**Background**

An agricultural research institute compares ploughs and harrows by the shape of the soil they leave. Its field team needs a soil profile meter on a wheel: an instrument that stands over tilled ground and records the surface height along a line. The institute's workshop will build and maintain it.

**Goals**

- Record a profile at least 600 mm long over 300 mm of height, with position known to 2 mm and height to 1 mm.
- Read wet soil, dry soil and stones alike in full sun, pressing on the measured point with no more than 0.5 N.
- Take 61 points in five minutes, where the surface height varies by 100 mm.
- Carry other sensing heads of up to 0.2 kg.
- Work six hours on a charge at a mean 12 W. The team's 12 V chargers have 5.5 x 2.1 mm plugs.
- Let one person wheel it between plots.

**Constraints**

- One machine a year.
- Mass at most 28 kg, since two people lift it into a van. With any handle removed it must fit a 2.1 m load floor. It must pass a 700 mm gate.
- It must stand level where the ground under its feet differs by 60 mm. When it is wheeled, its feet must clear the ground by 80 mm.
- It must bear 250 N down on one handgrip and 320 N up at the wheel axle.
- Dry-weather use up to 40 °C, with dust and splashes of wet soil.
- A latching stop within the operator's reach. Releasing it must not restart motion.
- Materials, bought parts and outside work: aim for 6,000 euros.
- The workshop mills, turns, welds, folds sheet and prints plastics. Local firms offer casting, forging, laser cutting, gear cutting, grinding, plating, moulding, extrusion, springs and circuit boards.

The designer's answer:

**Touching soil without moving it**

The 0.5 N limit and "wet, dry and stone alike" decide the sensor. An optical distance head touches nothing, but I would have to prove it on wet clods in full sun. Passing a current through the soil fails on dry ground and stone. So I use a needle that is its own switch. A light spring holds the needle's head on a brass barrel inside an acetal insulator, and the first lift of the needle opens that contact. No current passes through the soil, and a broken lead reads as a touch, which stops the descent.

The needle spring is 0.25 mm wire with 30 coils, about 0.036 N/mm. Pressed from 27 to 21.5 mm it gives 0.20 N, and needle and pad weigh about 0.13 N, so the switch opens near 0.33 N. If the lift needs 2 mm to stop, the force reaches 0.40 N. The needle can rise 7.9 mm before its pad's nut meets the bush in the yoke. Its domed foot leads the pad by 25 mm. The pad's corners lie 32 mm out, so the foot lands first on slopes up to 38°.

A board with 61 pins would need no motors, but somebody would have to read it, and it could not carry another head. One needle on two driven axes does both.

**Carrying the needle**

The carriage runs on two 25 mm rails, 140 mm apart and 960 mm clear between the end blocks. Carriage and probe weigh about 5.4 kg by estimate, so each rail sees 27 N. Even counted as simply supported, a 25 x 3 mm hollow shaft sags 27 x 960³ / (48 x 205,000 x 12,800) = 0.19 mm. Solid shafts would add 4.6 kg to the pair, which the 28 kg limit cannot spare. Three linear ball bushings carry the carriage, two on the far rail and one on the near rail.

For the traverse I compare a ball screw with a rack. At a 5 mm lead the screw must turn at 780 rpm for 65 mm/s, and it needs end bearings and a cover over a metre of thread. A module 2.5 rack in 7075 needs neither and costs less. The 20-tooth pinion has a pitch radius of 25 mm, so a gearmotor rated 0.8 N m pushes 32 N. Cord and seals ask about 15 N. Motor and pinion sit on a pivoted plate. A 74 N spring at its other end keeps the pinion in mesh, and a foot that rests on the carriage base sets the backlash.

The lift is a 16 mm tube with module 0.5 teeth cut along a flat. A 30-tooth pinion turns 0.4 N m into 0.4 / 0.0075 = 53 N. Probe, guide rod and a 0.2 kg head weigh about 11 N. A spur gearhead could let them fall when the power goes, so this motor has a self-locking 24:1 worm. The tube runs in two acetal bushes, with a ball bearing behind the mesh to take the tooth thrust. A rubber bellows covers the top, and a ring brush sweeps the tooth gaps at the bottom.

A round tube can turn, so a 10 mm guide rod stands 45 mm beside it. A rod fixed to the crosshead would strike high ground and stop the probe. Mine hangs by a slot on a screw and can be pushed up 80 mm.

**Standing still, then crossing a field**

The machine must measure on feet and travel on a wheel. A wheel that stays loaded would let the frame rock on its tyre. I put the wheel in a swinging fork and lower it only for transport. A lever would do that in one stroke but needs a latch that must not slip. An M12 screw holds by itself: its thread rises about 3°, well below the friction angle even when greased.

With 160 N on the wheel the screw carries 160 x 459 / 141 = 520 N. Greased, that is about 9 N at the 61 mm crank. Twenty turns move the nut 35 mm and the wheel 104 mm. At the brief's 320 N the two 25 x 5 mm fork arms see 51 N m each at the nut's 8 mm hole, which is about 102 MPa, and S355 takes that. The screw's thrust then reaches 1,040 N. It runs through a brass trunnion and two 10 mm aluminium rails to a root plate on the end block, so the 2 mm hood is not in that path. The fork's pivot does load the hood's walls, with 810 N in all, 19 mm from the end block.

Each leg is an 18 mm rod in a 25 mm tube, splayed 20° and clamped by one M6 screw. The screw's tip runs in a groove, which keeps the rod captive and the foot flat. The rod runs out 100 mm, which gives 94 mm of height.

The handle is a 22 x 1.5 mm tube. With 250 N on one grip the moment at the socket's mouth is 250 x 0.586 = 147 N m, or 316 MPa, and 324 MPa with the twist from the grip's offset. S355 would leave a tenth to yield, so it is 42CrMo4, to be ordered quenched and tempered with a yield of at least 650 MPa. Two M6 bolts with wing nuts hold it, one to clamp the socket and one right through the tube, and release it for the van.

**Making one**

For a single machine no mould or die pays. The carriage cover is printed in PA12. Hood and panel are laser-cut and folded 5052 sheet, with the hood's far wall welded on because so deep a channel would strike the brake's ram. Blocks are milled from 6061, and bushes and the pivot axle are turned. Gear teeth are cut outside. The wheel is a 20 inch cycle wheel with a solid tyre, which cannot puncture on stubble. Gearmotors, encoders, bushings, bellows and switches are bought.

A 12 V, 9 Ah sealed battery lies in the hood with the logger. A coiled six-core cord takes two supply rails, data and the contact signal to the carriage. Its coil stretches to 895 mm and pulls 8 N there. The stop button drops a self-holding relay in the motor supply, and only the start button closes it again. A separate lead takes the needle's contact to the hood.

The beam is assembled first. The carriage base is screwed to its three housings while they ride on the rails, so each finds its own line. The lift tube goes in next, then both drives, the panel and the probe. Hood, fork and jack bolt on as one unit. For service, undoing two thumb screws and the rod bush lets the cover rise 140 mm into the bellows, which frees the plugs.

**Against the brief**

- Profile: met, 660 mm long and 350 mm high.
- Position to 2 mm: to be tested. One encoder line is 0.8 mm, play in the lift bushes swings the lowered needle about 0.6 mm, and backlash adds 0.3 mm.
- Height to 1 mm: to be tested on slopes up to 38°. One line is 0.24 mm and rail sag 0.2 mm. Missed on steeper faces, where the pad's corner can land first: at 45° the foot then hangs 32 - 25 = 7 mm above the soil. A smaller pad must cure that before release.
- Touch of 0.5 N: 0.4 N by calculation, to be tested. All soils in sun: to be tested, though nothing in the switch depends on soil or light.
- 61 points in five minutes: to be tested. 200 mm of lift travel at 98 mm/s plus a 10 mm step takes 2.2 s of the 4.9 s that each point may take. The rest is for a slower approach to the soil, which the 0.5 N limit needs, and for settling.
- Head of 0.2 kg: met for the lift, 11 N against 53 N. Another head has to fit the 8 mm stem in the insulator's place and plug into the panel's sockets; that is to be tested with each head.
- Six hours: to be tested. 12 W for six hours is 6 Ah. A 7 Ah battery worn to 80% would hold only 5.6 Ah, so I use one of 9 Ah in the same case size, about 0.4 kg heavier, which then still holds 7.2 Ah. The charging socket fits the team's plugs.
- One person wheeling it: to be tested.
- Mass of 28 kg: my first estimate was 22 kg, but a piece-by-piece sum is 25.3 kg; to be weighed with the prop and the second stop button on it.
- Load floor: met, 1.87 m without the handle. Gate: met, 549 mm wide, or 617 mm with the legs fully out.
- Levelling: 94 mm, which meets the target across the machine and where the ground falls toward the wheel. Where the ground rises steadily toward the wheel, the tyre, 0.5 m beyond the feet, touches first. Rods that run out 80 mm would stop there at about 50 mm, so mine run out 100 mm: (100 x cos 20° + 1.7) / 1.5 = 64 mm. At 60 mm that leaves 95.7 - 1.5 x 60 = 5.7 mm under the tyre, so how far the feet sink into tilled soil is to be tested.
- Foot clearance: met, 108 mm with the legs drawn in and the frame held level, which puts the grips at 0.7 m. Left fully out, the legs leave only 8 mm.
- Grip load: missed on the standing machine, since 250 N on a grip 0.7 m behind the feet may tip it. A folding prop under the handlebar, set to length once the frame is level, must stop the tipping. Its hinge, length clamp and foot have to be worked out, and its footing on soft soil is to be tested. The tube itself holds, at 324 MPa against 650. If the socket's clamp slips, a key screw in one wall would take 250 x 155 x cos 20° / 11 = 3.3 kN, so an M6 bolt runs right through tube and socket and takes half of that, 1.7 kN, at each wall.
- Axle load: to be tested. The fork arms hold at 102 MPa; the hood's walls at the fork's pivot are unproven.
- Dust, splashes and 40 °C: to be tested. The control panel sits back in an open window, so it is shaded but not sealed.
- Stop: met for an operator who stands beside the middle of the beam during a scan, since the button rides on the carriage and stays within 0.5 m of there along the beam. Missed from behind the handlebar, where it is up to 1.4 m away and out of reach. A second latching button must sit on the handlebar and cut the motor supply before the cord. Its housing, the lead's way along the beam and into the hood, and a plug so that the handle still comes off have to be worked out. Releasing a button leaves the relay open, so by the circuit nothing restarts; to be tested.
- Cost: not costed. The rack, the cycle wheel and the untooled cover serve it.

I accept some tight spots. The raised tyre clears the floor by 1.7 mm and the hood by 1.4 mm, so it may measure 500 mm at most, and on rough ground the legs must be run out. The crank's short grip is turned with the fingertips, and its elbow passes the hood by 27 mm. With a stem 25 mm shorter that gap would be 7 mm and could pinch a finger. The guide rod rests its own 2.5 N on soil that stands more than 17 mm above the needle's foot, and marks it. It stands on the wheel side of the needle, on the same line, so a scan should run from the wheel end toward the handle, with the rod over soil already measured. Above 97 mm its float is used up and it takes the lift's full force. That one I don't accept: a longer slot, or a limit in the controller, has to be worked out.

**Not yet safe to lean on**

The model that follows has neither the prop nor the second stop button yet. Both hold up its release, because they guard people.

design.py (build123d, millimetres) builds the pieces and their assembly, and ends with product, the parts list, where each made piece names the folder of its shop programs. Part 1 of 4:

FILE: design.py
"""Soil profile meter: a carriage runs along two rails and lowers a needle until the soil lifts it off its contact; a jack lets a wheel down to move it."""
from dataclasses import dataclass
from math import acos, asin, atan2, cos, degrees, hypot, pi, radians, sin, tan

from build123d import *


X, Y, Z = Vector(1, 0, 0), Vector(0, 1, 0), Vector(0, 0, 1)
SIDES = (-1, 1)
ON_FLOOR = (Align.CENTER, Align.CENTER, Align.MIN)

ALU, ALU_SHEET, ALU_HARD, BRASS = "aluminium 6061-T6", "aluminium 5052-H32", "aluminium 7075-T6", "brass C360"
STEEL, ALLOY_STEEL, SHAFT_STEEL, STAINLESS, STAINLESS_DRAWN = "structural steel S355", "alloy steel 42CrMo4", "hardened shaft steel", "stainless steel 303", "stainless steel 304"
ACETAL, RUBBER, FOAM = "acetal (POM)", "rubber EPDM", "foam"

# ---------------------------------------------------------------- holes, threads and fits
FINE_PITCH = 0.75
PITCH = {2: 0.4, 3: 0.5, 4: 0.7, 5: 0.8, 6: 1, 8: 1.25, 10: 1.5, 12: 1.75}
CLEARANCE = {2: 2.4, 3: 3.4, 4: 4.5, 5: 5.5, 6: 6.6, 10: 10.5, 14: 14.5}
HEAD_SEAT = {4: (8, 4.5), 5: (10, 5.5), 6: (11, 6.5)}  # counterbores for ISO 4762 heads
SUNK_HEAD = 2.24  # ISO 10642 head, in diameters
LEAD_IN = 0.5
PRESS, PLASTIC_PRESS, SLIP = 0.06, 0.08, 0.05  # on the shaft
DOWEL_PRESS = 0.03  # off the hole that keeps a dowel
PLASTIC_PLAY = 0.2  # in an acetal bush on drawn stock: the press takes 0.08 of it, warmth and damp 0.04
DRILL_POINT = 0.3  # height of a 118 degree point, in diameters


@dataclass(frozen=True)
class Bore:
    """A hole that starts at a face and runs along a direction. kind: drilled, flat (bottom), reamed or tapped."""
    kind: str
    at: Vector
    along: Vector
    d: float
    depth: float
    through: bool = False
    pitch: float = 0
    sink: float = 0
    seat: tuple = ()
    flat_end: bool = False

    @property
    def core(self):
        return round((self.d - self.pitch) * 20) / 20

    @property
    def drill_depth(self):
        if self.through or self.kind in ("drilled", "flat"):
            return self.depth
        return self.depth + (2 * self.pitch if self.pitch else 0 if self.flat_end else 1)


def drilled(at, along, d, depth, through=True, **more):
    return Bore("drilled", Vector(at), along, d, depth, through, **more)


def clear(at, along, m, depth, head=None):
    """Clearance for a screw of size m; head: "cap" is counterbored, "sunk" countersunk."""
    return drilled(at, along, CLEARANCE[m], depth, seat=HEAD_SEAT[m] if head == "cap" else (), sink=SUNK_HEAD * m if head == "sunk" else 0)


def tapped(at, along, m, depth, through=False, pitch=None, **more):
    return Bore("tapped", Vector(at), along, m, depth, through, pitch or PITCH[m], **more)


def reamed(at, along, d, depth, through=True, lead=LEAD_IN, **more):
    return Bore("reamed", Vector(at), along, d, depth, through, sink=d + 2 * lead if lead else 0, **more)


def pocket(at, along, d, depth):
    return Bore("flat", Vector(at), along, d, depth, flat_end=True)


def bore(holes, above=0.0):
    """Cuts the holes out of the part that is being built."""
    tools = []
    for h in holes:
        side = [(h.d, 0)]
        if h.seat:
            side = [(h.seat[0], 0), h.seat, (h.d, h.seat[1])]
        elif h.sink:
            side = [(h.sink, 0), (h.d, (h.sink - h.d) / 2)]
        side.append((h.d, h.depth))
        if h.pitch and not h.through:
            side.append((h.core, h.depth))
        last = side[-1][0]
        if h.drill_depth > h.depth:
            side.append((last, h.drill_depth))
        tip = h.drill_depth + (0 if h.through or h.flat_end else DRILL_POINT * last)
        mouth = [(0, -above), (side[0][0], -above)] if above else [(0, 0)]
        half = Face(Wire.make_polygon([(d / 2, 0, z) for d, z in mouth + side + [(0, tip)]]))
        tools.append(Plane(h.at, z_dir=h.along) * Solid.revolve(half, 360, Axis.Z))
    add(tools, mode=Mode.SUBTRACT)


# ---------------------------------------------------------------- sketches that many pieces share
def stepped(steps, start=0.0, edge=LEAD_IN):
    """(diameter, z) along a turned piece of (diameter, length) steps. Outer corners are chamfered, except beside a thread relief."""
    ds, points, z = [0, *(d for d, _ in steps), 0], [], start
    relief = lambda i: 0 < i < len(ds) - 1 and ds[i - 1] > ds[i] < ds[i + 1]
    for i, (d, length) in enumerate(steps, 1):
        c = [0 if ds[j] > d or relief(j) and ds[2 * j - i] > d else min(edge, (d - ds[j]) / 4, length / 4) for j in (i - 1, i + 1)]
        points += [(d - 2 * c[0], z), (d, z + c[0])] if c[0] else [(d, z)]
        z += length
        points += [(d, z - c[1]), (d - 2 * c[1], z)] if c[1] else [(d, z)]
    return points


def shape(plane, corners):
    """A closed outline; a corner (u, v, r) is rounded."""
    points = [c[:2] for c in corners]
    if sum(a[0] * b[1] - b[0] * a[1] for a, b in zip(points, points[1:] + points[:1])) < 0:
        points.reverse()
    with BuildSketch(plane) as sketch:
        Polygon(*points, align=None)
        for u, v, r in (c for c in corners if len(c) == 3):
            fillet(sketch.vertices().sort_by_distance((u, v, 0))[0], r)
    return sketch.sketch


def half_section(outline, inside=0):
    """The section of a turned piece from its (diameter, z) outline and its plain bore."""
    ends = [(inside, outline[-1][1]), (inside, outline[0][1])]
    return shape(Plane.XZ, [(d / 2, z) for d, z in outline + [e for e in ends if e not in outline]])


def strip(plane, points, t, r):
    """The section of sheet that is folded square, t thick with inside radius r, about its middle line."""
    line = [Vector(p) for p in points]
    lefts = [Z.cross(b - a).normalized() for a, b in zip(line, line[1:])]
    faces = []
    for side in SIDES:
        folds = [(p + (u + v) * side * t / 2, r if u.cross(v).Z * side > 0 else r + t) for p, u, v in zip(line[1:], lefts, lefts[1:])]
        first, last = line[0] + lefts[0] * side * t / 2, line[-1] + lefts[-1] * side * t / 2
        faces += [(first.X, first.Y), *[(p.X, p.Y, radius) for p, radius in folds], (last.X, last.Y)][::side]
    return shape(plane, faces)


def hexagon(across, z=0.0, turn=30):
    with BuildSketch(Plane.XY.offset(z)) as sketch:
        RegularPolygon(across / 2, 6, major_radius=False, rotation=turn)
    return sketch.sketch


def slot_along_z(floor, out, ends, width):
    """A slot between two heights, on a plane that faces out."""
    with BuildSketch(Plane(floor + Z * sum(ends) / 2, x_dir=Z, z_dir=out)) as sketch:
        SlotCenterToCenter(ends[1] - ends[0], width)
    return sketch.sketch


def slab(x, y, z, mode=Mode.ADD):
    """A block between two values on each axis."""
    with Locations((sum(x) / 2, sum(y) / 2, sum(z) / 2)):
        Box(abs(x[1] - x[0]), abs(y[1] - y[0]), abs(z[1] - z[0]), mode=mode)


def pin(at, along, d, length, mode=Mode.ADD):
    with Locations(Plane(at, z_dir=along)):
        Cylinder(d / 2, length, align=ON_FLOOR, mode=mode)


PRESSURE_ANGLE = 20


def gear_outline(module, teeth, backlash):
    """Involute teeth, the first on +X."""
    pitch_r, alpha = module * teeth / 2, radians(PRESSURE_ANGLE)
    base_r, tip_r, root_r = pitch_r * cos(alpha), pitch_r + module, pitch_r - 1.25 * module
    involute = lambda a: tan(a) - a
    half = lambda r: (pi * module / 2 - backlash) / (2 * pitch_r) + involute(alpha) - involute(acos(min(base_r / r, 1)))
    low = max(base_r, root_r)
    radii = [root_r] + [low + (tip_r - low) * (k / 5) ** 1.5 for k in range(6)]
    flank = [(r, half(r)) for r in radii]
    tooth = [(r, -a) for r, a in flank] + flank[::-1]
    return shape(Plane.XY, [(r * cos(a + 2 * pi * k / teeth), r * sin(a + 2 * pi * k / teeth)) for k in range(teeth) for r, a in tooth])


def rack_gaps(plane, module, first, count, backlash):
    """The gaps of a rack whose pitch line is the plane's first axis."""
    half = lambda v: pi * module / 4 + backlash / 2 + v * tan(radians(PRESSURE_ANGLE))
    low, high = -1.25 * module, 1.2 * module
    with BuildSketch(plane) as sketch:
        with Locations(*[(first + k * pi * module, 0) for k in range(count)]):
            Polygon((-half(low), low), (half(low), low), (half(high), high), (-half(high), high), align=None)
    return sketch.sketch


def slant(angle):
    """The direction in the XZ plane that rises by this angle from +X."""
    return Vector(cos(radians(angle)), 0, sin(radians(angle)))


# ================================================================ BEAM AND LEGS
SPAN = 1000  # between the pairs of legs
RAIL_Z, RAIL_Y, RAIL_D = 473, 70, 25
RAIL_WALL, RAIL_SEAT = 3, 35  # hollow 25 h6 shaft
BLOCK_T, BLOCK_W, BLOCK_H = 40, 200, 44
CLEAR_SPAN = SPAN - BLOCK_T
RAIL_L = CLEAR_SPAN + 2 * RAIL_SEAT
SLIT, CLAMP_X, CLAMP_Y = 1.5, 12, 91
RAIL_OUTLINE = stepped([(RAIL_D, RAIL_L)], -RAIL_L / 2)

X_MODULE, X_TEETH, X_BACKLASH = 2.5, 20, 0.15
RACK_Y, RACK_W, RACK_H, RACK_TOP = -24, 12, 20, 19  # the top is measured from the rails' axis
RACK_KEY, RACK_SCREW_Z = 2, 5
RACK_L = CLEAR_SPAN + 2 * RACK_KEY
RACK_PITCH_Z = RACK_TOP - X_MODULE

LEG_SPLAY, FOOT_Y, FOOT_D, FOOT_T = 20, 212, 125, 4
LEG_D, LEG_WALL, LEG_ROD_D, LEG_ROD_L = 25, 3.2, 18, 567
LEG_TOP, LEG_SPIGOT_D, LEG_SPIGOT_L = 500, 24, 30  # along the leg from the foot
COLLAR_AF, COLLAR_L, COLLAR_AT, COLLAR_SEAT, COLLAR_SCREW_Z = 32, 25, 13, 12, 6.5
LEG_TUBE_AT = COLLAR_AT + COLLAR_L - COLLAR_SEAT
LEG_TUBE_L = LEG_TOP - LEG_TUBE_AT
LEG_IN = COLLAR_AT - COLLAR_AF / cos(radians(30)) / 2 * tan(radians(LEG_SPLAY))  # until the foot meets the collar
LEG_OUT, LEG_GROOVE_W, LEG_GROOVE_DEEP, LEG_SCREW_L = 100, 6.1, 2.5, 12  # the clamp screw's tip runs in a groove, which keeps the rod in and its foot flat
LEG_GROOVE_FLOOR = LEG_ROD_D / 2 - LEG_GROOVE_DEEP
LEG_GROOVE = (COLLAR_SCREW_Z + 6, COLLAR_AT + COLLAR_SCREW_Z + LEG_OUT - (LEG_GROOVE_W - 6) / 2)  # the centres of its ends; one on each side, for left and right legs
LEG_TUBE_OUTLINE = stepped([(LEG_SPIGOT_D + PRESS, COLLAR_SEAT + 1), (LEG_D, LEG_TUBE_L - COLLAR_SEAT - 1 - LEG_SPIGOT_L), (LEG_SPIGOT_D + PRESS, LEG_SPIGOT_L)])
LEG_ROD_OUTLINE = stepped([(LEG_ROD_D, LEG_ROD_L + LEG_ROD_D)], -LEG_ROD_D, edge=1)
LEG_UPRIGHT = Vector(0, -sin(radians(LEG_SPLAY)), cos(radians(LEG_SPLAY)))  # the foot's normal, seen from the leg
LEG_ROD_HOLES = [tapped((0, 0, 0), LEG_UPRIGHT, 5, 9.5)]
FOOT_HOLES = [clear((0, 0, 0), Z, 5, FOOT_T, "sunk")]
COLLAR_HOLES = [drilled((0, 0, COLLAR_L), -Z, LEG_ROD_D + 0.2, COLLAR_L), reamed((0, 0, COLLAR_L), -Z, LEG_SPIGOT_D, COLLAR_SEAT, False, flat_end=True),
                tapped((0, COLLAR_AF / 2, COLLAR_SCREW_Z), -Y, 6, 8, True)]

LEVEL_D, LEVEL_H = 14, 6  # bull's-eye level
DATUM_PIN = (15, RACK_Y + 2)
HANDLE_SCREW_Z = (9, -12)
HOOD_SCREWS = [(y, z) for y in (-13, 13) for z in (-13, 13)]
HOOD_DOWELS = [(-30, -16), (45, 16)]


def leg_way(side):
    return Vector(0, -side * sin(radians(LEG_SPLAY)), cos(radians(LEG_SPLAY)))


def leg_socket(side):
    """The seat of a leg tube in an end block, and the way for its rod."""
    along = lambda s: Vector(0, side * FOOT_Y, FOOT_T - RAIL_Z) + leg_way(side) * s
    mouth = along(LEG_TOP - LEG_SPIGOT_L)
    return [reamed(mouth, leg_way(side), LEG_SPIGOT_D, LEG_SPIGOT_L, False, lead=0, flat_end=True), drilled(mouth, leg_way(side), LEG_ROD_D + 0.5, 56.5)]


def block_holes(inward):
    """inward: +1 for the block at the handle end, -1 for the one at the wheel end."""
    inner, outer, top = X * inward * BLOCK_T / 2, X * -inward * BLOCK_T / 2, Z * BLOCK_H / 2
    holes = [reamed(inner + Y * s * RAIL_Y, X * -inward, RAIL_D, BLOCK_T) for s in SIDES]
    holes.append(clear(outer + Vector(0, RACK_Y, RACK_SCREW_Z), X * inward, 5, BLOCK_T, "cap"))
    for at in (Vector(x * CLAMP_X, y * CLAMP_Y, 0) for x in SIDES for y in SIDES):
        holes += [clear(at + top, -Z, 5, BLOCK_H / 2, "cap"), tapped(at, -Z, 5, 15)]
    if inward > 0:
        holes += [clear(inner + Z * z, -X, 6, BLOCK_T, "cap") for z in HANDLE_SCREW_Z]
        return holes + [pocket(top, -Z, LEVEL_D + 0.2, LEVEL_H), reamed(top + Vector(DATUM_PIN), -Z, 3 - DOWEL_PRESS, 6, False, lead=0)]
    holes += [tapped(outer + Vector(0, y, z), -X, 6, 16) for y, z in HOOD_SCREWS]
    return holes + [reamed(outer + Vector(0, y, z), -X, 4 - DOWEL_PRESS, 6, False, lead=0) for y, z in HOOD_DOWELS]


def end_block(inward):
    with BuildPart() as part:
        Box(BLOCK_T, BLOCK_W, BLOCK_H)
        slab((inward * BLOCK_T / 2, inward * (BLOCK_T / 2 - RACK_KEY)), (RACK_Y - RACK_W / 2 - SLIP, RACK_Y + RACK_W / 2 + SLIP), (-BLOCK_H, BLOCK_H), Mode.SUBTRACT)
        bore(block_holes(inward))
        for side in SIDES:
            bore(leg_socket(side))
            slab((-BLOCK_T, BLOCK_T), (side * RAIL_Y, side * BLOCK_W), (-SLIT / 2, SLIT / 2), Mode.SUBTRACT)
    return part.part


def make_handle_block():
    return end_block(1)


def make_wheel_block():
    return end_block(-1)


def make_rail():
    with BuildPart() as part:
        revolve(half_section(RAIL_OUTLINE, RAIL_D - 2 * RAIL_WALL), Axis.Z)
    return part.part


def make_leg_tube():
    with BuildPart() as part:
        revolve(half_section(LEG_TUBE_OUTLINE, LEG_D - 2 * LEG_WALL), Axis.Z)
    return part.part


def make_leg_rod():
    with BuildPart() as part:
        revolve(half_section(LEG_ROD_OUTLINE), Axis.Z)
        split(bisect_by=Plane((0, 0, 0), z_dir=LEG_UPRIGHT), keep=Keep.TOP)
        bore(LEG_ROD_HOLES)
        for side in SIDES:
            extrude(slot_along_z(X * side * LEG_GROOVE_FLOOR, X * side, LEG_GROOVE, LEG_GROOVE_W), LEG_ROD_D, mode=Mode.SUBTRACT)
    return part.part


def make_leg_collar():
    with BuildPart() as part:
        extrude(hexagon(COLLAR_AF, turn=0), COLLAR_L)
        bore(COLLAR_HOLES)
    return part.part


def make_foot():
    with BuildPart() as part:
        Cylinder(FOOT_D / 2, FOOT_T, align=ON_FLOOR)
        bore(FOOT_HOLES)
    return part.part


# ---------------------------------------------------------------- handle
HANDLE_D, HANDLE_WALL, HANDLE_DROP = 22, 1.5, 20
HANDLE_SWEEP = (243, 600, 15)  # a straight, then the radius and angle of a bend
HANDLE_ELBOW, HANDLE_RISE = (45, 120, 70), 230  # up to the bar
BAR_L, BAR_COPE, GRIP_D, GRIP_L = 420, 5.5, 30, 110  # of the handle's own tube; two hands 310 apart hold a lean of 10 degrees with 40 N each
BAR_WAY = slant(HANDLE_SWEEP[2] + HANDLE_ELBOW[2])
SOCKET_W, SOCKET_L, SOCKET_DEPTH, SOCKET_AXIS_Z, SOCKET_ABOVE, SOCKET_BELOW = 32, 104, 60, -18.5, 17, 32
SOCKET_ROOT = (-28, BLOCK_H / 2)  # flush with the block's top, so that the sloping face covers the upper screw's hole
HANDLE_WAY, HANDLE_UP = -slant(HANDLE_DROP), slant(90 + HANDLE_DROP)
SOCKET_MOUTH = Z * SOCKET_AXIS_Z + HANDLE_WAY * SOCKET_L
SOCKET_SLIT, SOCKET_SAW_D = 2, 100
SOCKET_SAW_AT = SOCKET_MOUTH - HANDLE_WAY * 15 - HANDLE_UP * 53
HANDLE_KEY_AT = 15  # the second bolt runs right through tube and socket, and keeps the handle from rolling
SOCKET_BOLTS = [SOCKET_MOUTH - HANDLE_WAY * 8 - HANDLE_UP * 21, SOCKET_MOUTH - HANDLE_WAY * (SOCKET_DEPTH - HANDLE_KEY_AT)]
SOCKET_HOLES = [reamed(SOCKET_MOUTH, -HANDLE_WAY, HANDLE_D + 0.1, SOCKET_DEPTH, False, flat_end=True), *[clear(at - Y * SOCKET_W / 2, Y, 6, SOCKET_W) for at in SOCKET_BOLTS],
                *[tapped((0, 0, z), -X, 6, 14) for z in HANDLE_SCREW_Z]]


def socket_outline():
    top, bottom = SOCKET_MOUTH + HANDLE_UP * SOCKET_ABOVE, SOCKET_MOUTH - HANDLE_UP * SOCKET_BELOW
    return shape(Plane.XZ, [(0, SOCKET_ROOT[0]), (0, SOCKET_ROOT[1]), (top.X, top.Z, 3), (bottom.X, bottom.Z, 3)])


def make_handle_socket():
    with BuildPart() as part:
        extrude(socket_outline(), SOCKET_W / 2, both=True)
        bore(SOCKET_HOLES)
        pin(SOCKET_SAW_AT - Y * SOCKET_SLIT / 2, Y, SOCKET_SAW_D, SOCKET_SLIT, Mode.SUBTRACT)
    return part.part


def handle_path():
    end, heading = (0, 0), 0
    with BuildLine(Plane.XZ) as path:
        for straight, radius, angle in (HANDLE_SWEEP, HANDLE_ELBOW):
            run = PolarLine(end, straight, heading)
            end, heading = JernArc(run @ 1, run % 1, radius, angle) @ 1, heading + angle
        PolarLine(end, HANDLE_RISE - BAR_COPE, heading)
    return path.line


BAR_AT = handle_path().vertices().sort_by(Axis.Z)[-1].center() + BAR_WAY * BAR_COPE
HANDLE_COPE = drilled(BAR_AT - Y * HANDLE_D / 2, Y, HANDLE_D, HANDLE_D)


def make_handle():
    with BuildPart() as part:
        with BuildSketch(Plane.YZ):
            Circle(HANDLE_D / 2)
            Circle(HANDLE_D / 2 - HANDLE_WALL, mode=Mode.SUBTRACT)
        sweep(path=handle_path())
        pin((HANDLE_KEY_AT, HANDLE_D, 0), -Y, CLEARANCE[6], 2 * HANDLE_D, Mode.SUBTRACT)
        bore([HANDLE_COPE], above=1)
    return part.part


def make_handle_bar():
    return sleeve(HANDLE_D, HANDLE_D - 2 * HANDLE_WALL, BAR_L)


# ================================================================ CARRIAGE (origin on top of its base, beside the probe)
PROBE_X, PROBE_Y = 518, 8
BASE_T, BASE_X, BASE_W = 8, (-77, 120), 190
BASE_Z = RAIL_Z + BLOCK_H / 2 + BASE_T
TRAVERSE, LIFT = (-395, 265), (-310, 40)  # at both ends of the traverse, base and cover stay 25 from the end blocks and the leg rods
OVERRUN = 2  # from the end of a range to its buffer
RAIL_BELOW = RAIL_Z - BASE_Z

BUSHING_D, BUSHING_L = 35, 40  # linear ball bushing KH2540
HOUSING_L, HOUSING_W, HOUSING_UP, HOUSING_DOWN = 50, 46, BLOCK_H / 2, 20
HOUSINGS = [(4, -RAIL_Y, 0), (-22, RAIL_Y, 0), (95, RAIL_Y, 180)]  # x, y, turn
HOUSING_SCREWS = [(x * 17, y * 18) for x in SIDES for y in SIDES]
HOUSING_STUD_Y, HOUSING_STUD_Z = 18, -15
HOUSING_HOLES = [drilled((HOUSING_L / 2, 0, 0), -X, RAIL_D + 3, HOUSING_L), reamed((HOUSING_L / 2, 0, 0), -X, BUSHING_D, BUSHING_L + 4, False, flat_end=True),
                 *[tapped((x, y, HOUSING_UP), -Z, 4, 8.5) for x, y in HOUSING_SCREWS], *[tapped((-HOUSING_L / 2, s * HOUSING_STUD_Y, HOUSING_STUD_Z), X, 4, 9.5) for s in SIDES]]

# lift drive, all of it
Z_MODULE, Z_TEETH, Z_BACKLASH, Z_GEARING = 0.5, 30, 0.04, 24
COLUMN_D, COLUMN_WALL, COLUMN_FLAT = 16, 4, 7
Z_PINION = Vector(COLUMN_FLAT - Z_MODULE + Z_MODULE * Z_TEETH / 2, PROBE_Y, 65)
SHAFT_D, SHAFT_FLAT = 6, 2.5
Z_FACE, Z_HUB_D, Z_HUB_L = 10, 13, 8
GUIDE_T, GUIDE_X, GUIDE_WEB, GUIDE_LEDGE, GUIDE_FOOT, GUIDE_HEAD, GUIDE_FILLET = 38, (-24, 59), 35, -35, 18, 17.5, 6.5
GUIDE_NEAR, GUIDE_FAR = PROBE_Y - GUIDE_T / 2, PROBE_Y + GUIDE_T / 2
Z_BUSH_D, Z_BUSH_L, Z_FLANGE_D, Z_FLANGE_T = 20, 20, 24, 4  # the base traps the lower flange, the bellows flange the upper
BRUSH_T, BRUSH_LIP_D = 3, 17.5  # a ring brush sweeps the rack's tooth gaps; it is pressed down to a lip of the base, under the lower flange
BRUSH_RING_BORE, BRUSH_TUFTS, BRUSH_TUFT_D = 20, 24, 1.8  # its ring stands 2 clear of the rack all round; only the bristles reach it
GUIDE_SCREWS = [(x, PROBE_Y + y) for x in (-18, 52) for y in (-12, 12)]
GUIDE_DOWEL = (27, PROBE_Y + 12)
Z_MOTOR_SCREWS = [(14, -18), (14, 18), (-31, 20)]  # from the pinion
Z_MOTOR_PILOT, Z_MOTOR_D, Z_MOTOR_X, WORM_Y, WORM_Z = 18, 60, (50, 148), 21, -20
ROLLER_D, ROLLER_W, ROLLER_BORE, ROLLER_SLOT = 16, 5, 5, (7, 24)
ROLLER_X = -(COLUMN_D + ROLLER_D) / 2
ENCODER_D, ENCODER_H, ENCODER_EAR = 28, 10, 18
REED_L, REED_W, REED_H, REED_SCREW = 23, 7, 6, 7
# A reed opens at 1.2 mT along its length. Beside a magnet's axis it gets 3.6 (lift) and 4.3 (traverse), and opens this far before the magnet is level with it.
Z_REED_REACH, X_REED_REACH, REED_EARLY = 16, 23, 5  # they open before the range ends; the controller counts the rest
Z_REEDS, Z_REED_X = [(20, 1), (116, -1)], 9  # height of the screws, and the side on which the switch lies
X_REEDS, X_REED_Y = (-44, 101), -4.5
Z_MAGNET, X_MAGNET = (6, 12), (10, 4)

# cover and what stands on it
COVER_X, COVER_H, COVER_R, COVER_WALL, COVER_GAP = (-77, 173), 137, 6, 2.5, 0.6
GUIDE_H = COVER_H - COVER_WALL
WINDOW_X, WINDOW_H = (-6, 134), 91
PORT_D, PORT_RING, PORT_PROUD, PORT_DEEP = 62, 72, 3, 9
PORT_Y, PORT_Z = GUIDE_FAR + WORM_Y, Z_PINION.Z + WORM_Z
ROD_X, ROD_D = 45, 10
ROD_THREAD, ROD_THREAD_PITCH = 14, 1
ROD_WALL, ROD_PLAY, ROD_SLEEVE_D, ROD_SLEEVE_L = 1, 0.2, 14, 12  # a drawn tube, led by the rod bush and by a sleeve in the guide block's foot
STOP_AT, STOP_PAD_D, STOP_WALL = (0, 100), 44, 4  # the stop button, round the corner from the panel on the cover's handle end
COVER_PEGS = [(-70, -64), (-70, -5)]  # in the base, on either side of the traverse pinion, they take the push on the stop button
COVER_PEG_HOLE, COVER_PEG_PLAY, COVER_PEG_L, COVER_PEG_LEAD = 6, 0.4, 6, 1.5
COVER_RIB_W, COVER_RIB_H = 7, 75  # a rib on the wall carries each peg
RELIEF_W, RELIEF_H, RELIEF_DEEP = 16, 25, 1  # in that wall, beside the pinion's teeth
ROOF_SCREW_X, STOP_LEAD_D = -46, 4  # under the roof the screw holds the clip of the stop button's lead
FLANGE_SCREW_X, FLANGE_D, FLANGE_END_D, FLANGE_T, CUFF_D, CUFF_L = 29, 38, 12, 3, 27, 15

# traverse drive, all of it
X_GEARING = 120
X_PINION = Vector(-46, RACK_Y, RAIL_BELOW + RACK_PITCH_Z + X_MODULE * X_TEETH / 2)
X_HUB_D, X_HUB_L = 20, 8
X_MOTOR_D, X_MOTOR_L, X_MOTOR_OFFSET, X_MOTOR_PILOT = 36, 80, 7, 12
X_MOTOR_SCREWS = [(15.5 * cos(radians(a)), X_MOTOR_OFFSET + 15.5 * sin(radians(a))) for a in (0, 60, 120, 180)]
DRIVE_T, DRIVE_PIVOT, DRIVE_Y = 5, (27, 15), GUIDE_NEAR - 0.1
SPRING_X, SPRING_D, SPRING_WIRE, SPRING_L, SPRING_FREE, SPRING_COILS = 97, 12, 1.6, 32, 45, 9  # 74 N, against 24 N that lift the pinion at the rated push
SPRING_Y, TANG_W, TANG_Z, CLEAR_OF_SPRING = DRIVE_Y - DRIVE_T / 2, 4, 9, 2  # on its way in, the tang passes over the free spring
SPACERS, SPACER_L, ENCODER_PLATE_T = [(27, 19), (-3, 33)], 25, 3  # from the pinion
SHOULDER_D, SHOULDER_OVER = 8, 0.2  # DIN 923 M6; its shoulder is this much longer than its nominal length
DRIVE_END_PLAY, DRIVE_SPOT_D = 0.4, 15  # under the pivot screw's head the plate is spot-faced to size, measured from its back
BUFFER_POST_L, BUFFER_L, CORD_PLATE_T = (35, 60), 15, 4
CORD_Y, CORD_Z, CORD_D, CORD_HOLE = 84, 440, 6.5, 16  # the cord's plugs, 15 across their corners, pass the holes of its split bushings
COIL_D, COIL_TURNS, COIL_SAG, CORD_TAILS = 22, 35, 4, (23, 38)  # 228 closed, 235 at the wheel end, 895 at the handle end, where it pulls with 8 N

# panel
PANEL_T, PANEL_Y, PANEL_FRONT, PANEL_X, PANEL_FOOT_X, PANEL_H = 2, -62, -90, (-7, 162), 116, 97
PANEL_SCREWS = [(4, -84), (78, -84)]
FUSES, START_AT, COAX_AT, DATA_AT, TOGGLE_AT = [(10, 75), (29, 75)], (18, 32), (55, 26), (107, 26), (94, 70)
COAX_FLANGE, COAX_SCREW, DATA_FLANGE, DATA_SCREW = 17.5, 6.35, 26.2, 10.3  # BNC UG-290; MIL-DTL-26482 shell 12
LOOM_HOLE, LOOM_D, WIRE_HOLE_D, WIRE_HOLES = (48, 72), 12, 4, [(36, 46), (36, 32), (73, 33), (88, 12), (122, 73)]
PANEL_SLOT_AT, PANEL_SLOT, TOGGLE_PLATE_X, TOGGLE_PLATE_W, TOGGLE_PLATE_T = (66, 62), (22, 6), (-6, 21), 22, 3
SHELF_X, SHELF_BACK = 62, 48
DRIVE_BOARD, DRIVE_BOARD_AT, BOARD_T, BOARD_EDGE, STANDOFF_L = (96, 96), (112, -2), 1.6, 4, 8
DRIVE_SIDE_PLUGS = {"stop": (-30, 1), "cord": (-14, 1), "traverse motor": (5, 1), "lift motor": (32, 1), "fuses": (28, -1)}  # along the board, and its back or front edge
DRIVE_TOP_PLUGS = {"traverse limits": (-42, -30), "traverse encoder": (-42, -15), "lift encoder": (-42, 0), "lift limits": (-42, 24), "panel": (1, -42)}
PLUG_H, PLUG_IN, PEG_D, PEG_IN = 7, 8, 3, 4.6  # a Micro-Fit 3.0 socket snaps into the board with a peg
CORD_NOTCH, CORD_NOTCH_W, REED_HOLE, REED_HOLE_D = (-62, 87.5), 9, (74, 0), 8
CLIP_AT, CLIP_REACH, CLIP_T = (40, 77.5), 10, 1


def corners(size, inset):
    return [(x * (size[0] / 2 - inset), y * (size[1] / 2 - inset)) for x in SIDES for y in SIDES]


RACK_FIRST = X_PINION.X + PROBE_X - SPAN / 2 - 55 * pi * X_MODULE  # a gap lies under the pinion
RACK_GAPS = 120
RACK_MAGNETS = [PROBE_X + reed + end + s * (X_REED_REACH - REED_EARLY) - SPAN / 2 for reed, end, s in zip(X_REEDS, TRAVERSE, SIDES)]
RACK_MAGNET_Z = 6
RACK_HOLES = [*[tapped((s * RACK_L / 2, 0, RACK_SCREW_Z), X * -s, 5, 15) for s in SIDES], *[drilled((x, RACK_W / 2, RACK_MAGNET_Z), -Y, X_MAGNET[0] + 0.1, X_MAGNET[1], False) for x in RACK_MAGNETS]]


def make_traverse_rack():
    with BuildPart() as part:
        slab((-RACK_L / 2, RACK_L / 2), (-RACK_W / 2, RACK_W / 2), (RACK_TOP - RACK_H, RACK_TOP))
        extrude(rack_gaps(Plane.XZ.shift_origin((0, 0, RACK_PITCH_Z)), X_MODULE, RACK_FIRST, RACK_GAPS, X_BACKLASH), RACK_W, both=True, mode=Mode.SUBTRACT)
        bore(RACK_HOLES)
    return part.part


def make_bushing_housing():
    with BuildPart() as part:
        slab((-HOUSING_L / 2, HOUSING_L / 2), (-HOUSING_W / 2, HOUSING_W / 2), (-HOUSING_DOWN, HOUSING_UP))
        bore(HOUSING_HOLES)
    return part.part


HOUSING_SCREW_HOLES = [clear((x + u, y + v, 0), -Z, 4, BASE_T, "cap") for x, y, _ in HOUSINGS for u, v in HOUSING_SCREWS]  # tightened with the housings on the rails
BASE_HOLES = [reamed((0, PROBE_Y, 0), -Z, BRUSH_LIP_D, BASE_T, lead=0), reamed((0, PROBE_Y, 0), -Z, Z_FLANGE_D, Z_FLANGE_T + BRUSH_T, False, flat_end=True),
              reamed((*GUIDE_DOWEL, 0), -Z, 4 - DOWEL_PRESS, BASE_T, lead=0), *HOUSING_SCREW_HOLES,
              *[clear((x, y, -BASE_T), Z, 5, BASE_T, "sunk") for x, y in GUIDE_SCREWS],
              *[tapped((x, y, 0), -Z, 4, BASE_T, True) for x, y in [*PANEL_SCREWS, CLIP_AT, (SPRING_X, SPRING_Y)]],
              *[tapped((x + s * REED_SCREW, X_REED_Y, 0), -Z, 3, BASE_T, True) for x in X_REEDS for s in SIDES],
              *[drilled((x, y, 0), -Z, COVER_PEG_HOLE, BASE_T) for x, y in COVER_PEGS],
              drilled((ROD_X, PROBE_Y, 0), -Z, ROD_D + 2, BASE_T), drilled((*REED_HOLE, 0), -Z, REED_HOLE_D, BASE_T, sink=REED_HOLE_D + 1.5)]


def base_outline():
    """One notch lets the traverse pinion and its encoder down to the rack; the cord is laid into the other, which the cover closes."""
    (left, right), half, far, mid, near = BASE_X, BASE_W / 2, RACK_Y + RACK_W / 2 + 1, RACK_Y - RACK_W / 2 - 2, -57
    pinion, encoder = X_PINION.X + 28, X_PINION.X + 16
    (x, y), w = CORD_NOTCH, CORD_NOTCH_W / 2
    cord = [(x + w, half, 1), (x + w, y - w, 3), (x - w, y - w, 3), (x - w, half, 1)]
    drive = [(left, far, 1), (pinion, far, 1), (pinion, mid, 2), (encoder, mid, 2), (encoder, near, 4), (left, near, 1)]
    return shape(Plane.XY, [(left, -half, COVER_R), (right, -half, 1), (right, half, 1), *cord, (left, half, COVER_R), *drive])


def make_carriage_base():
    with BuildPart() as part:
        extrude(base_outline(), -BASE_T)
        bore(BASE_HOLES)
    return part.part


def z_motor_screws(y):
    return [Vector(Z_PINION.X + x, y, Z_PINION.Z + z) for x, z in Z_MOTOR_SCREWS]


GUIDE_HOLES = [reamed((0, PROBE_Y, GUIDE_H), -Z, Z_BUSH_D, GUIDE_H),
               drilled((ROD_X, PROBE_Y, GUIDE_H), -Z, ROD_THREAD - ROD_THREAD_PITCH, GUIDE_H), tapped((ROD_X, PROBE_Y, GUIDE_H), -Z, ROD_THREAD, GUIDE_HEAD, True, ROD_THREAD_PITCH),
               reamed((ROD_X, PROBE_Y, 0), Z, ROD_SLEEVE_D, ROD_SLEEVE_L, False, flat_end=True),
               *[tapped((s * FLANGE_SCREW_X, PROBE_Y, GUIDE_H), -Z, 4, 10) for s in SIDES],
               *[tapped((x, y, 0), Z, 5, 9.5) for x, y in GUIDE_SCREWS], reamed((*GUIDE_DOWEL, 0), Z, 4, 6, False, lead=0),
               reamed((Z_PINION.X, GUIDE_FAR, Z_PINION.Z), -Y, Z_MOTOR_PILOT, GUIDE_T / 2 + Z_FACE / 2 + 1, False, flat_end=True),
               drilled((Z_PINION.X, GUIDE_NEAR, Z_PINION.Z), Y, SHAFT_D + 1, GUIDE_T / 2),
               *[clear(at, Y, 4, GUIDE_T, "cap") for at in z_motor_screws(GUIDE_NEAR)],
               *[tapped((Z_PINION.X, GUIDE_NEAR, Z_PINION.Z + s * ENCODER_EAR), Y, 3, 6.5) for s in SIDES],
               tapped((DRIVE_PIVOT[0], GUIDE_NEAR, DRIVE_PIVOT[1]), Y, 6, 11),
               reamed((ROLLER_X, GUIDE_NEAR, Z_PINION.Z), Y, ROLLER_BORE - DOWEL_PRESS, GUIDE_T, lead=0),
               *[tapped((Z_REED_X + s * REED_SCREW, GUIDE_FAR, z), -Y, 3, 6) for z, _ in Z_REEDS for s in SIDES]]
ROLLER_SLOT_DEPTH = 18


def guide_outline():
    (left, right), neck, r = GUIDE_X, GUIDE_H - GUIDE_HEAD, GUIDE_FILLET
    return shape(Plane.XZ, [(left, 0), (right, 0), (right, GUIDE_FOOT), (GUIDE_WEB, GUIDE_FOOT, r), (GUIDE_WEB, neck, r), (right, neck), (right, GUIDE_H), (GUIDE_LEDGE, GUIDE_H), (GUIDE_LEDGE, neck), (left, neck, r)])


def roller_slot():
    with BuildSketch(Plane((GUIDE_X[0], PROBE_Y, Z_PINION.Z), x_dir=Z, z_dir=X)) as sketch:
        SlotOverall(ROLLER_SLOT[1], ROLLER_SLOT[0])
    return sketch.sketch


def make_guide_block():
    with BuildPart() as part:
        extrude(guide_outline().moved(Pos(0, GUIDE_NEAR, 0)), GUIDE_T, dir=Y)
        bore(GUIDE_HOLES)
        extrude(roller_slot(), ROLLER_SLOT_DEPTH, mode=Mode.SUBTRACT)
    return part.part


Z_BUSH_OUTLINE = stepped([(Z_FLANGE_D - SLIP, Z_FLANGE_T), (Z_BUSH_D + PLASTIC_PRESS, Z_BUSH_L)], -Z_FLANGE_T)
Z_BUSH_HOLES = [reamed((0, 0, Z_BUSH_L), -Z, COLUMN_D + PLASTIC_PLAY, Z_BUSH_L + Z_FLANGE_T)]


def make_lift_bush():
    with BuildPart() as part:
        revolve(half_section(Z_BUSH_OUTLINE), Axis.Z)
        bore(Z_BUSH_HOLES)
    return part.part


ROD_SLEEVE_OUTLINE = stepped([(ROD_SLEEVE_D + PLASTIC_PRESS, ROD_SLEEVE_L)])
ROD_SLEEVE_HOLES = [reamed((0, 0, ROD_SLEEVE_L), -Z, ROD_D + ROD_PLAY + 0.1, ROD_SLEEVE_L, lead=0.3)]


def make_rod_sleeve():
    return turned(ROD_SLEEVE_OUTLINE, ROD_SLEEVE_HOLES)


def pinion_blank(module, teeth, face, hub_d, hub_l):
    tip = module * (teeth + 2)
    return [(tip, -face / 2), (tip, face / 2), (hub_d, face / 2), (hub_d, face / 2 + hub_l - LEAD_IN), (hub_d - 2 * LEAD_IN, face / 2 + hub_l)]


def pinion_holes(face, hub_d, hub_l, screw):
    return [reamed((0, 0, face / 2 + hub_l), -Z, SHAFT_D, face + hub_l), tapped((hub_d / 2, 0, (face + hub_l) / 2), -X, screw, hub_d / 2, True)]


X_BLANK, X_PINION_HOLES = pinion_blank(X_MODULE, X_TEETH, RACK_W, X_HUB_D, X_HUB_L), pinion_holes(RACK_W, X_HUB_D, X_HUB_L, 4)
Z_BLANK, Z_PINION_HOLES = pinion_blank(Z_MODULE, Z_TEETH, Z_FACE, Z_HUB_D, Z_HUB_L), pinion_holes(Z_FACE, Z_HUB_D, Z_HUB_L, 3)


def pinion(teeth, blank, holes):
    with BuildPart() as part:
        extrude(teeth, blank[1][1], both=True)
        revolve(half_section(blank[2:]), Axis.Z)
        bore(holes)
    return part.part


def make_traverse_pinion():
    return pinion(gear_outline(X_MODULE, X_TEETH, X_BACKLASH), X_BLANK, X_PINION_HOLES)


def make_lift_pinion():
    return pinion(gear_outline(Z_MODULE, Z_TEETH, Z_BACKLASH), Z_BLANK, Z_PINION_HOLES)


# The drive plate lies flat in its own frame: X and Y are the carriage's X and Z, and +Z points at the viewer.
def on_drive(u, v, z=DRIVE_T):
    return (X_PINION.X + u, X_PINION.Z + v, z)


DRIVE_HOLES = [reamed(on_drive(0, 0), -Z, X_MOTOR_PILOT, DRIVE_T), reamed((*DRIVE_PIVOT, DRIVE_T), -Z, SHOULDER_D, DRIVE_T, lead=0),
               *[clear(on_drive(u, v), -Z, 3, DRIVE_T, "sunk") for u, v in X_MOTOR_SCREWS], *[tapped(on_drive(u, v), -Z, 3, DRIVE_T, True) for u, v in SPACERS]]

DRIVE_SPOT_FACE = pocket((*DRIVE_PIVOT, DRIVE_T), -Z, DRIVE_SPOT_D, DRIVE_END_PLAY - SHOULDER_OVER)


def make_drive_plate():
    """A foot at the left rests on the base and sets the backlash; the tang at the right guides the spring and limits the lift."""
    left, tang = X_PINION.X - 23, (SPRING_X - TANG_W / 2, SPRING_X + TANG_W / 2)
    outline = [(left, 0), (left + 10, 0), (left + 12, 1.5), (DRIVE_PIVOT[0], 1.5), (64, 12, 8), (80, SPRING_L, 4), (tang[0], SPRING_L), (tang[0], TANG_Z), (tang[1], TANG_Z), (tang[1], SPRING_L),
               (SPRING_X + 9, SPRING_L), (SPRING_X + 9, SPRING_L + 11, 3), (72, SPRING_L + 11, 6), (54, 29, 8), (-2, 29, 8), (-14, 40, 8), (-44, 52, 8), (left, 46, 8)]
    with BuildPart() as part:
        extrude(shape(Plane.XY, outline), DRIVE_T)
        bore([*DRIVE_HOLES, DRIVE_SPOT_FACE])
    return part.part


ENCODER_PLATE_HOLES = [drilled((0, 0, ENCODER_PLATE_T), -Z, SHAFT_D + 2, ENCODER_PLATE_T), *[clear((u, v, ENCODER_PLATE_T), -Z, 3, ENCODER_PLATE_T) for u, v in SPACERS],
                       *[tapped((s * ENCODER_EAR, 0, ENCODER_PLATE_T), -Z, 3, ENCODER_PLATE_T, True) for s in SIDES]]


def make_encoder_plate():
    with BuildPart() as part:
        extrude(shape(Plane.XY, [(-24, -9, 3), (24, -9, 3), (36, 23, 5), (-6, 42, 5), (-24, 8, 3)]), ENCODER_PLATE_T)
        bore(ENCODER_PLATE_HOLES)
    return part.part


# The cord plate lies flat in its own frame: X and Y are the housing's Y and Z.
CORD_AT = (CORD_Y - RAIL_Y, CORD_Z - RAIL_Z)
CORD_PLATE_HOLES = [drilled((*CORD_AT, CORD_PLATE_T), -Z, CORD_HOLE, CORD_PLATE_T), *[clear((s * HOUSING_STUD_Y, HOUSING_STUD_Z, CORD_PLATE_T), -Z, 4, CORD_PLATE_T) for s in SIDES]]


def make_cord_plate():
    with BuildPart() as part:
        extrude(shape(Plane.XY, [(-24, -9, 2), (-24, -22, 2), (4, -46, 4), (27, -46, 4), (27, -9, 2)]), CORD_PLATE_T)
        pin((0, 0, 0), Z, RAIL_D + 4, CORD_PLATE_T, Mode.SUBTRACT)
        bore(CORD_PLATE_HOLES)
    return part.part


def on_panel(x, z):
    return Vector(x, PANEL_Y, z)


def flange_screws(at, reach):
    return [on_panel(at[0] + u * reach, at[1] + v * reach) for u in SIDES for v in SIDES]


DRIVE_BOARD_POSTS = [(DRIVE_BOARD_AT[0] + x, DRIVE_BOARD_AT[1] + y) for x, y in corners(DRIVE_BOARD, BOARD_EDGE)]
PANEL_OPENINGS = [*[(at, 12.2) for at in FUSES], (START_AT, 16.2), (COAX_AT, 11), (DATA_AT, 19), (TOGGLE_AT, 6.2), (LOOM_HOLE, LOOM_D), *[(at, WIRE_HOLE_D) for at in WIRE_HOLES]]
PANEL_HOLES = [*[drilled(on_panel(*at), Y, d, PANEL_T) for at, d in PANEL_OPENINGS],
               *[tapped(at, Y, 2, PANEL_T, True) for at in flange_screws(COAX_AT, COAX_SCREW)], *[clear(at, Y, 3, PANEL_T) for at in flange_screws(DATA_AT, DATA_SCREW)],
               *[clear((x, y, PANEL_T), -Z, 4, PANEL_T) for x, y in PANEL_SCREWS], *[drilled((x, y, PANEL_H), -Z, 4.2, PANEL_T) for x, y in DRIVE_BOARD_POSTS]]


def make_panel():
    """Its foot and left wing fold forward, and the shelf for the drive board folds back."""
    t, mid, (left, right) = PANEL_T, PANEL_Y + PANEL_T / 2, PANEL_X
    fold = 2 * t + 1
    with BuildPart() as part:
        slab((left + fold, right), (PANEL_Y, PANEL_Y + t), (fold, PANEL_H - fold))
        extrude(strip(Plane.YZ.offset(left + fold + 1), [(PANEL_FRONT, t / 2), (mid, t / 2), (mid, 2 * fold)], t, t), PANEL_FOOT_X - left - fold - 1, dir=X)
        extrude(strip(Plane.XY.offset(fold + 1), [(left + t / 2, PANEL_FRONT), (left + t / 2, mid), (left + 2 * fold, mid)], t, t), PANEL_H - 2 * fold - 3, dir=Z)
        extrude(strip(Plane.YZ.offset(SHELF_X), [(mid, PANEL_H - 2 * fold), (mid, PANEL_H - t / 2), (SHELF_BACK, PANEL_H - t / 2)], t, t), right - SHELF_X, dir=X)
        with BuildSketch(Plane(on_panel(*PANEL_SLOT_AT), x_dir=X, z_dir=Y)):
            SlotOverall(*PANEL_SLOT)
        extrude(amount=t, mode=Mode.SUBTRACT)
        bore(PANEL_HOLES)
    return part.part


def circuit_board(size, pegs):
    with BuildPart() as part:
        with BuildSketch():
            Rectangle(*size)
            with Locations(*corners(size, BOARD_EDGE)):
                Circle(1.6, mode=Mode.SUBTRACT)
            with Locations(*[(x, size[1] / 2 - PEG_IN) for x in pegs]):
                Circle(PEG_D / 2, mode=Mode.SUBTRACT)
        extrude(amount=BOARD_T)
    return part.part


def make_drive_board():
    return circuit_board(DRIVE_BOARD, [DRIVE_SIDE_PLUGS[name][0] for name in ("stop", "cord")])

def make_cover():
    (left, right), half, w = COVER_X, BASE_W / 2, COVER_WALL
    with BuildPart() as room:
        slab((left + w, right - w), (w - half, half - w), (0, GUIDE_H))
        fillet(room.edges() - room.edges().group_by(Axis.Z)[0], COVER_R - w)
    with BuildPart() as part:
        slab(COVER_X, (-half, half), (COVER_GAP, COVER_H))
        fillet(part.edges() - part.edges().group_by(Axis.Z)[0], COVER_R)
        add(room.part, mode=Mode.SUBTRACT)
        with BuildSketch(Plane.XZ.offset(half - 2 * w)):
            with Locations((sum(WINDOW_X) / 2, 0)):
                RectangleRounded(WINDOW_X[1] - WINDOW_X[0], 2 * WINDOW_H, 2)
        extrude(amount=3 * w, mode=Mode.SUBTRACT)
        pin((right - PORT_DEEP, PORT_Y, PORT_Z), X, PORT_RING, PORT_DEEP + PORT_PROUD)
        fillet(part.edges().filter_by(GeomType.CIRCLE).sort_by(Axis.X)[-1], 2)
        pin((right - PORT_DEEP, PORT_Y, PORT_Z), X, PORT_D, PORT_DEEP + PORT_PROUD, Mode.SUBTRACT)
        pin((left, *STOP_AT), X, STOP_PAD_D, STOP_WALL)
        for x, y in COVER_PEGS:
            front = x + COVER_RIB_W / 2
            rib = [(left + w, COVER_GAP), (front, COVER_GAP), (front, COVER_RIB_H / 2), (left + w, COVER_RIB_H)]
            extrude(shape(Plane.XZ.offset(-y), rib), COVER_RIB_W / 2, both=True)
            pin((x, y, COVER_GAP), -Z, COVER_PEG_HOLE - COVER_PEG_PLAY, COVER_PEG_L)
        chamfer(part.edges().group_by(Axis.Z)[0], COVER_PEG_LEAD)
        slab((left + w - RELIEF_DEEP, left + w), (RACK_Y - RELIEF_W / 2, RACK_Y + RELIEF_W / 2), (0, RELIEF_H), Mode.SUBTRACT)
        bore([drilled((left, *STOP_AT), X, 22.5, STOP_WALL), clear((ROOF_SCREW_X, 0, COVER_H), -Z, 4, w)])
        bore([drilled((0, PROBE_Y, COVER_H), -Z, Z_FLANGE_D + 1, w), clear((ROD_X, PROBE_Y, COVER_H), -Z, ROD_THREAD, w), *[clear((s * FLANGE_SCREW_X, PROBE_Y, COVER_H), -Z, 4, w) for s in SIDES]])
    return part.part


FLANGE_HOLES = [drilled((0, 0, FLANGE_T + CUFF_L), -Z, COLUMN_D + 2, FLANGE_T + CUFF_L), pocket((0, 0, 0), Z, Z_FLANGE_D + 0.1, 2), *[clear((s * FLANGE_SCREW_X, 0, FLANGE_T), -Z, 4, FLANGE_T) for s in SIDES]]


def flange_outline():
    lean = asin((FLANGE_D - FLANGE_END_D) / 2 / FLANGE_SCREW_X)
    along, across = FLANGE_D / 2 / sin(lean), FLANGE_D / 2 / cos(lean)
    return shape(Plane.XY, [(along, 0, FLANGE_END_D / 2), (0, across, FLANGE_D / 2), (-along, 0, FLANGE_END_D / 2), (0, -across, FLANGE_D / 2)])


def make_bellows_flange():
    with BuildPart() as part:
        extrude(flange_outline(), FLANGE_T)
        pin((0, 0, FLANGE_T), Z, CUFF_D, CUFF_L)
        chamfer(part.edges().sort_by(Axis.Z)[-1], LEAD_IN)
        bore(FLANGE_HOLES)
    return part.part


THUMB_D, THUMB_H, THUMB_SHANK = 8, 13, 14
THUMB_OUTLINE = stepped([(4, THUMB_SHANK - 1.5), (3, 1.5), (THUMB_D, THUMB_H)], -THUMB_SHANK)
ROD_BUSH_D, ROD_BUSH_H, ROD_BUSH_SHANK = 19, 11, 17
ROD_BUSH_OUTLINE = stepped([(ROD_THREAD, ROD_BUSH_SHANK - 2), (12.5, 2), (ROD_BUSH_D, ROD_BUSH_H)], -ROD_BUSH_SHANK, edge=0.8)
ROD_BUSH_HOLES = [reamed((0, 0, ROD_BUSH_H), -Z, ROD_D + ROD_PLAY, ROD_BUSH_H + ROD_BUSH_SHANK), tapped((ROD_BUSH_D / 2, 0, ROD_BUSH_H / 2), -X, 3, 6, True)]  # the rod runs in it as sold


def turned(outline, holes=()):
    with BuildPart() as part:
        revolve(half_section(outline), Axis.Z)
        if holes:
            bore(holes)
    return part.part


def make_cover_screw():
    return turned(THUMB_OUTLINE)


def make_rod_bush():
    return turned(ROD_BUSH_OUTLINE, ROD_BUSH_HOLES)


# ================================================================ PROBE (heights from the floor, as it stands)
CROSSHEAD_Z, CROSSHEAD_T, CROSSHEAD_W, CROSSHEAD_X, COLUMN_SEAT = 434, 14, 22, (-29, 58), 6
COLUMN_Z, COLUMN_TOP = CROSSHEAD_Z + CROSSHEAD_T - COLUMN_SEAT, 1208
COLUMN_L = COLUMN_TOP - COLUMN_Z
COLUMN_MESH = BASE_Z + Z_PINION.Z - COLUMN_Z
COLUMN_FIRST, COLUMN_GAPS = COLUMN_MESH - 30 * pi * Z_MODULE, 236
COLUMN_FLAT_Z = (COLUMN_MESH - LIFT[1] - 14, COLUMN_MESH - LIFT[0] + 19)
COLUMN_MAGNETS = [BASE_Z + z + s * (REED_W - Z_REED_REACH + REED_EARLY) - end - COLUMN_Z for (z, s), end in zip(Z_REEDS, LIFT[::-1])]
COLUMN_OUTLINE = stepped([(COLUMN_D, COLUMN_L)])
KEY_D, KEY_L, KEYWAY_W, KEYWAY_DEEP = 3, 12, 3.05, 1.6  # a dowel, half in the crosshead and half in the rack, turns the teeth toward the pinion
KEYWAY = (-KEYWAY_W, COLUMN_SEAT)
CAP_H = 20
CAP_OUTLINE = stepped([(10, 13), (7.8, 3), (CUFF_D, CAP_H)], -16, edge=1)
BELLOWS_D, BELLOWS_ROOT, BELLOWS_WALL, BELLOWS_FOLDS = 59, 40, 1.2, 44
BELLOWS_Z = BASE_Z + COVER_H + FLANGE_T
BELLOWS_L = COLUMN_TOP + CUFF_L - BELLOWS_Z
BUFFER_CORD, STOP_WASHER = 4, (22, 1)  # inside the bellows, an O-ring under a washer and a pin lands on the flange's cuff
COLUMN_STOP = BELLOWS_Z + CUFF_L - LIFT[0] + OVERRUN - COLUMN_Z
COLUMN_PIN = drilled((0, COLUMN_D / 2, COLUMN_STOP + BUFFER_CORD + STOP_WASHER[1] + 1.5), -Y, 3, COLUMN_D)
COLUMN_MAGNET_HOLES = [pocket((0, COLUMN_D / 2, z), -Y, Z_MAGNET[0] + 0.1, Z_MAGNET[1] + 1) for z in COLUMN_MAGNETS]
COLUMN_HOLES = [tapped((0, 0, 0), Z, 10, 20, flat_end=True), tapped((0, 0, COLUMN_L), -Z, 10, 20, flat_end=True), *COLUMN_MAGNET_HOLES, COLUMN_PIN]

# The guide rod hangs by a slot on a screw of the crosshead. Where it meets the ground first, it stands there with its own 2.5 N while the probe goes on down.
GUIDE_ROD_Z = 186
GUIDE_ROD_TOP, ROD_PLUG_H, ROD_FLOAT, ROD_SLOT_W = 1336, 2, 80, 3.2
ROD_TUBE_Z, GUIDE_ROD_L = GUIDE_ROD_Z + ROD_PLUG_H, GUIDE_ROD_TOP - GUIDE_ROD_Z - 2 * ROD_PLUG_H
ROD_SCREW_AT = CROSSHEAD_Z + CROSSHEAD_T / 2 - ROD_TUBE_Z
ROD_SLOT = (ROD_SCREW_AT - ROD_FLOAT + (ROD_SLOT_W - 3) / 2, ROD_SCREW_AT - (ROD_SLOT_W - 3) / 2)

YOKE_TOP, YOKE_W, YOKE_H, YOKE_T, YOKE_SHOULDER, YOKE_NOSE, YOKE_GAP, YOKE_NOTCH = 268, 56, 60, 10, 13, 22, 29, 22
YOKE_ROD_X, YOKE_ROD_D = 21, 6
YOKE_LINE, YOKE_SPOT_FACE = 0.3, 0.5  # depths of the centre line down its front and of the upper bush's seat
YOKE_ROD_SEAT = 10
YOKE_ROD_L = CROSSHEAD_Z - YOKE_TOP + 2 * YOKE_ROD_SEAT
YOKE_ROD_OUTLINE = stepped([(YOKE_ROD_D, YOKE_ROD_L)])
NEEDLE_BUSH_D, NEEDLE_BUSH_L, NEEDLE_BUSH_FLANGE = 5, 10, 1.5


def yoke_rod_seat(side, along):
    return drilled((side * YOKE_ROD_X, 0, 0), along, YOKE_ROD_D + 0.1, YOKE_ROD_SEAT, False, sink=YOKE_ROD_D + 0.8, flat_end=True)


YOKE_HOLES = [*[yoke_rod_seat(s, -Z) for s in SIDES], reamed((0, 0, -YOKE_H), Z, NEEDLE_BUSH_D, YOKE_H - YOKE_NOTCH + 1), pocket((0, 0, 1 - YOKE_NOTCH), -Z, 8.2, 1 + YOKE_SPOT_FACE)]
CROSSHEAD_KEY = reamed((COLUMN_D / 2, 0, CROSSHEAD_T), -Z, KEY_D - DOWEL_PRESS, CROSSHEAD_T, lead=0)
CROSSHEAD_HOLES = [clear((0, 0, CROSSHEAD_T), -Z, 10, CROSSHEAD_T), reamed((0, 0, CROSSHEAD_T), -Z, COLUMN_D + 0.05, COLUMN_SEAT, False, flat_end=True),
                   reamed((ROD_X, 0, CROSSHEAD_T), -Z, ROD_D + ROD_PLAY, CROSSHEAD_T),
                   *[yoke_rod_seat(s, Z) for s in SIDES],
                   *[tapped((s * YOKE_ROD_X, -CROSSHEAD_W / 2, YOKE_ROD_SEAT / 2), Y, 4, CROSSHEAD_W / 2 - 2, True) for s in SIDES],
                   tapped((ROD_X, CROSSHEAD_W / 2, CROSSHEAD_T / 2), -Y, 3, CROSSHEAD_W / 2 - 4, True)]

# The touch switch lies inside the insulator, and is closed while the needle hangs:
# socket's pin, contact spring, barrel, needle's head, needle spring, stem, second contact spring, socket's shell. Whatever lifts needle or pad opens it
INSULATOR_Z, INSULATOR_D, INSULATOR_Y, INSULATOR_FLAT, SOCKET_Z = 372, 28, (-14, 12), 13, -3
INSULATOR_OUTLINE = stepped([(INSULATOR_D, INSULATOR_Y[1] - INSULATOR_Y[0])], INSULATOR_Y[0])
NEEDLE_D, NEEDLE_HEAD = 2, (3.6, 1.5)
HEAD_BORE = NEEDLE_HEAD[0] + 0.2
STEM_D, STEM_AF, STEM_HEX = 8, 14, 23
STEM_IN, STEM_GROOVE, STEM_STUD = 13, (7, 4.4), 24
BARREL_D, BARREL_OUT = 6, 19
BARREL_SHANK, BARREL_BORE, BARREL_SEAT_D, BARREL_SEAT_L = 8, 4, 2.8, 2.5  # the needle's shank hangs clear of it
BARREL_IN = 2 * INSULATOR_FLAT - STEM_IN - NEEDLE_HEAD[1]
SOCKET_SHANK, SOCKET_IN, CONTACT_Z = 11, 6, (SOCKET_Z, 1.3)
CONTACT_D, CONTACT_FREE, CONTACT_WIRE, CONTACT_COILS = 2, 5.5, 0.25, 5  # 1.9 N
CONTACT_L = -INSULATOR_Y[0] - SOCKET_IN - STEM_D / 2
INSULATOR_HOLES = [reamed((0, 0, INSULATOR_FLAT), -Z, STEM_D, STEM_IN, False, flat_end=True), drilled((0, 0, INSULATOR_FLAT - STEM_IN), -Z, HEAD_BORE, 3),
                   reamed((0, 0, -INSULATOR_FLAT), Z, BARREL_SHANK, BARREL_IN + 0.2, False, flat_end=True),
                   reamed((0, INSULATOR_Y[0], SOCKET_Z), Y, SOCKET_SHANK, SOCKET_IN + 0.5, False, flat_end=True),
                   tapped((0, INSULATOR_Y[1], INSULATOR_FLAT - STEM_IN / 2), -Y, 4, INSULATOR_Y[1] - 3, True)]
CONTACT_HOLES = [drilled((0, INSULATOR_Y[0] + SOCKET_IN + 0.5, z), Y, CONTACT_D + 0.2, CONTACT_L) for z in CONTACT_Z]
INSULATOR_SEATS = [pocket((0, 0, s * INSULATOR_D / 2), Z * -s, 10, INSULATOR_D / 2 - INSULATOR_FLAT) for s in SIDES]
STEM_L = CROSSHEAD_Z - INSULATOR_Z - INSULATOR_FLAT
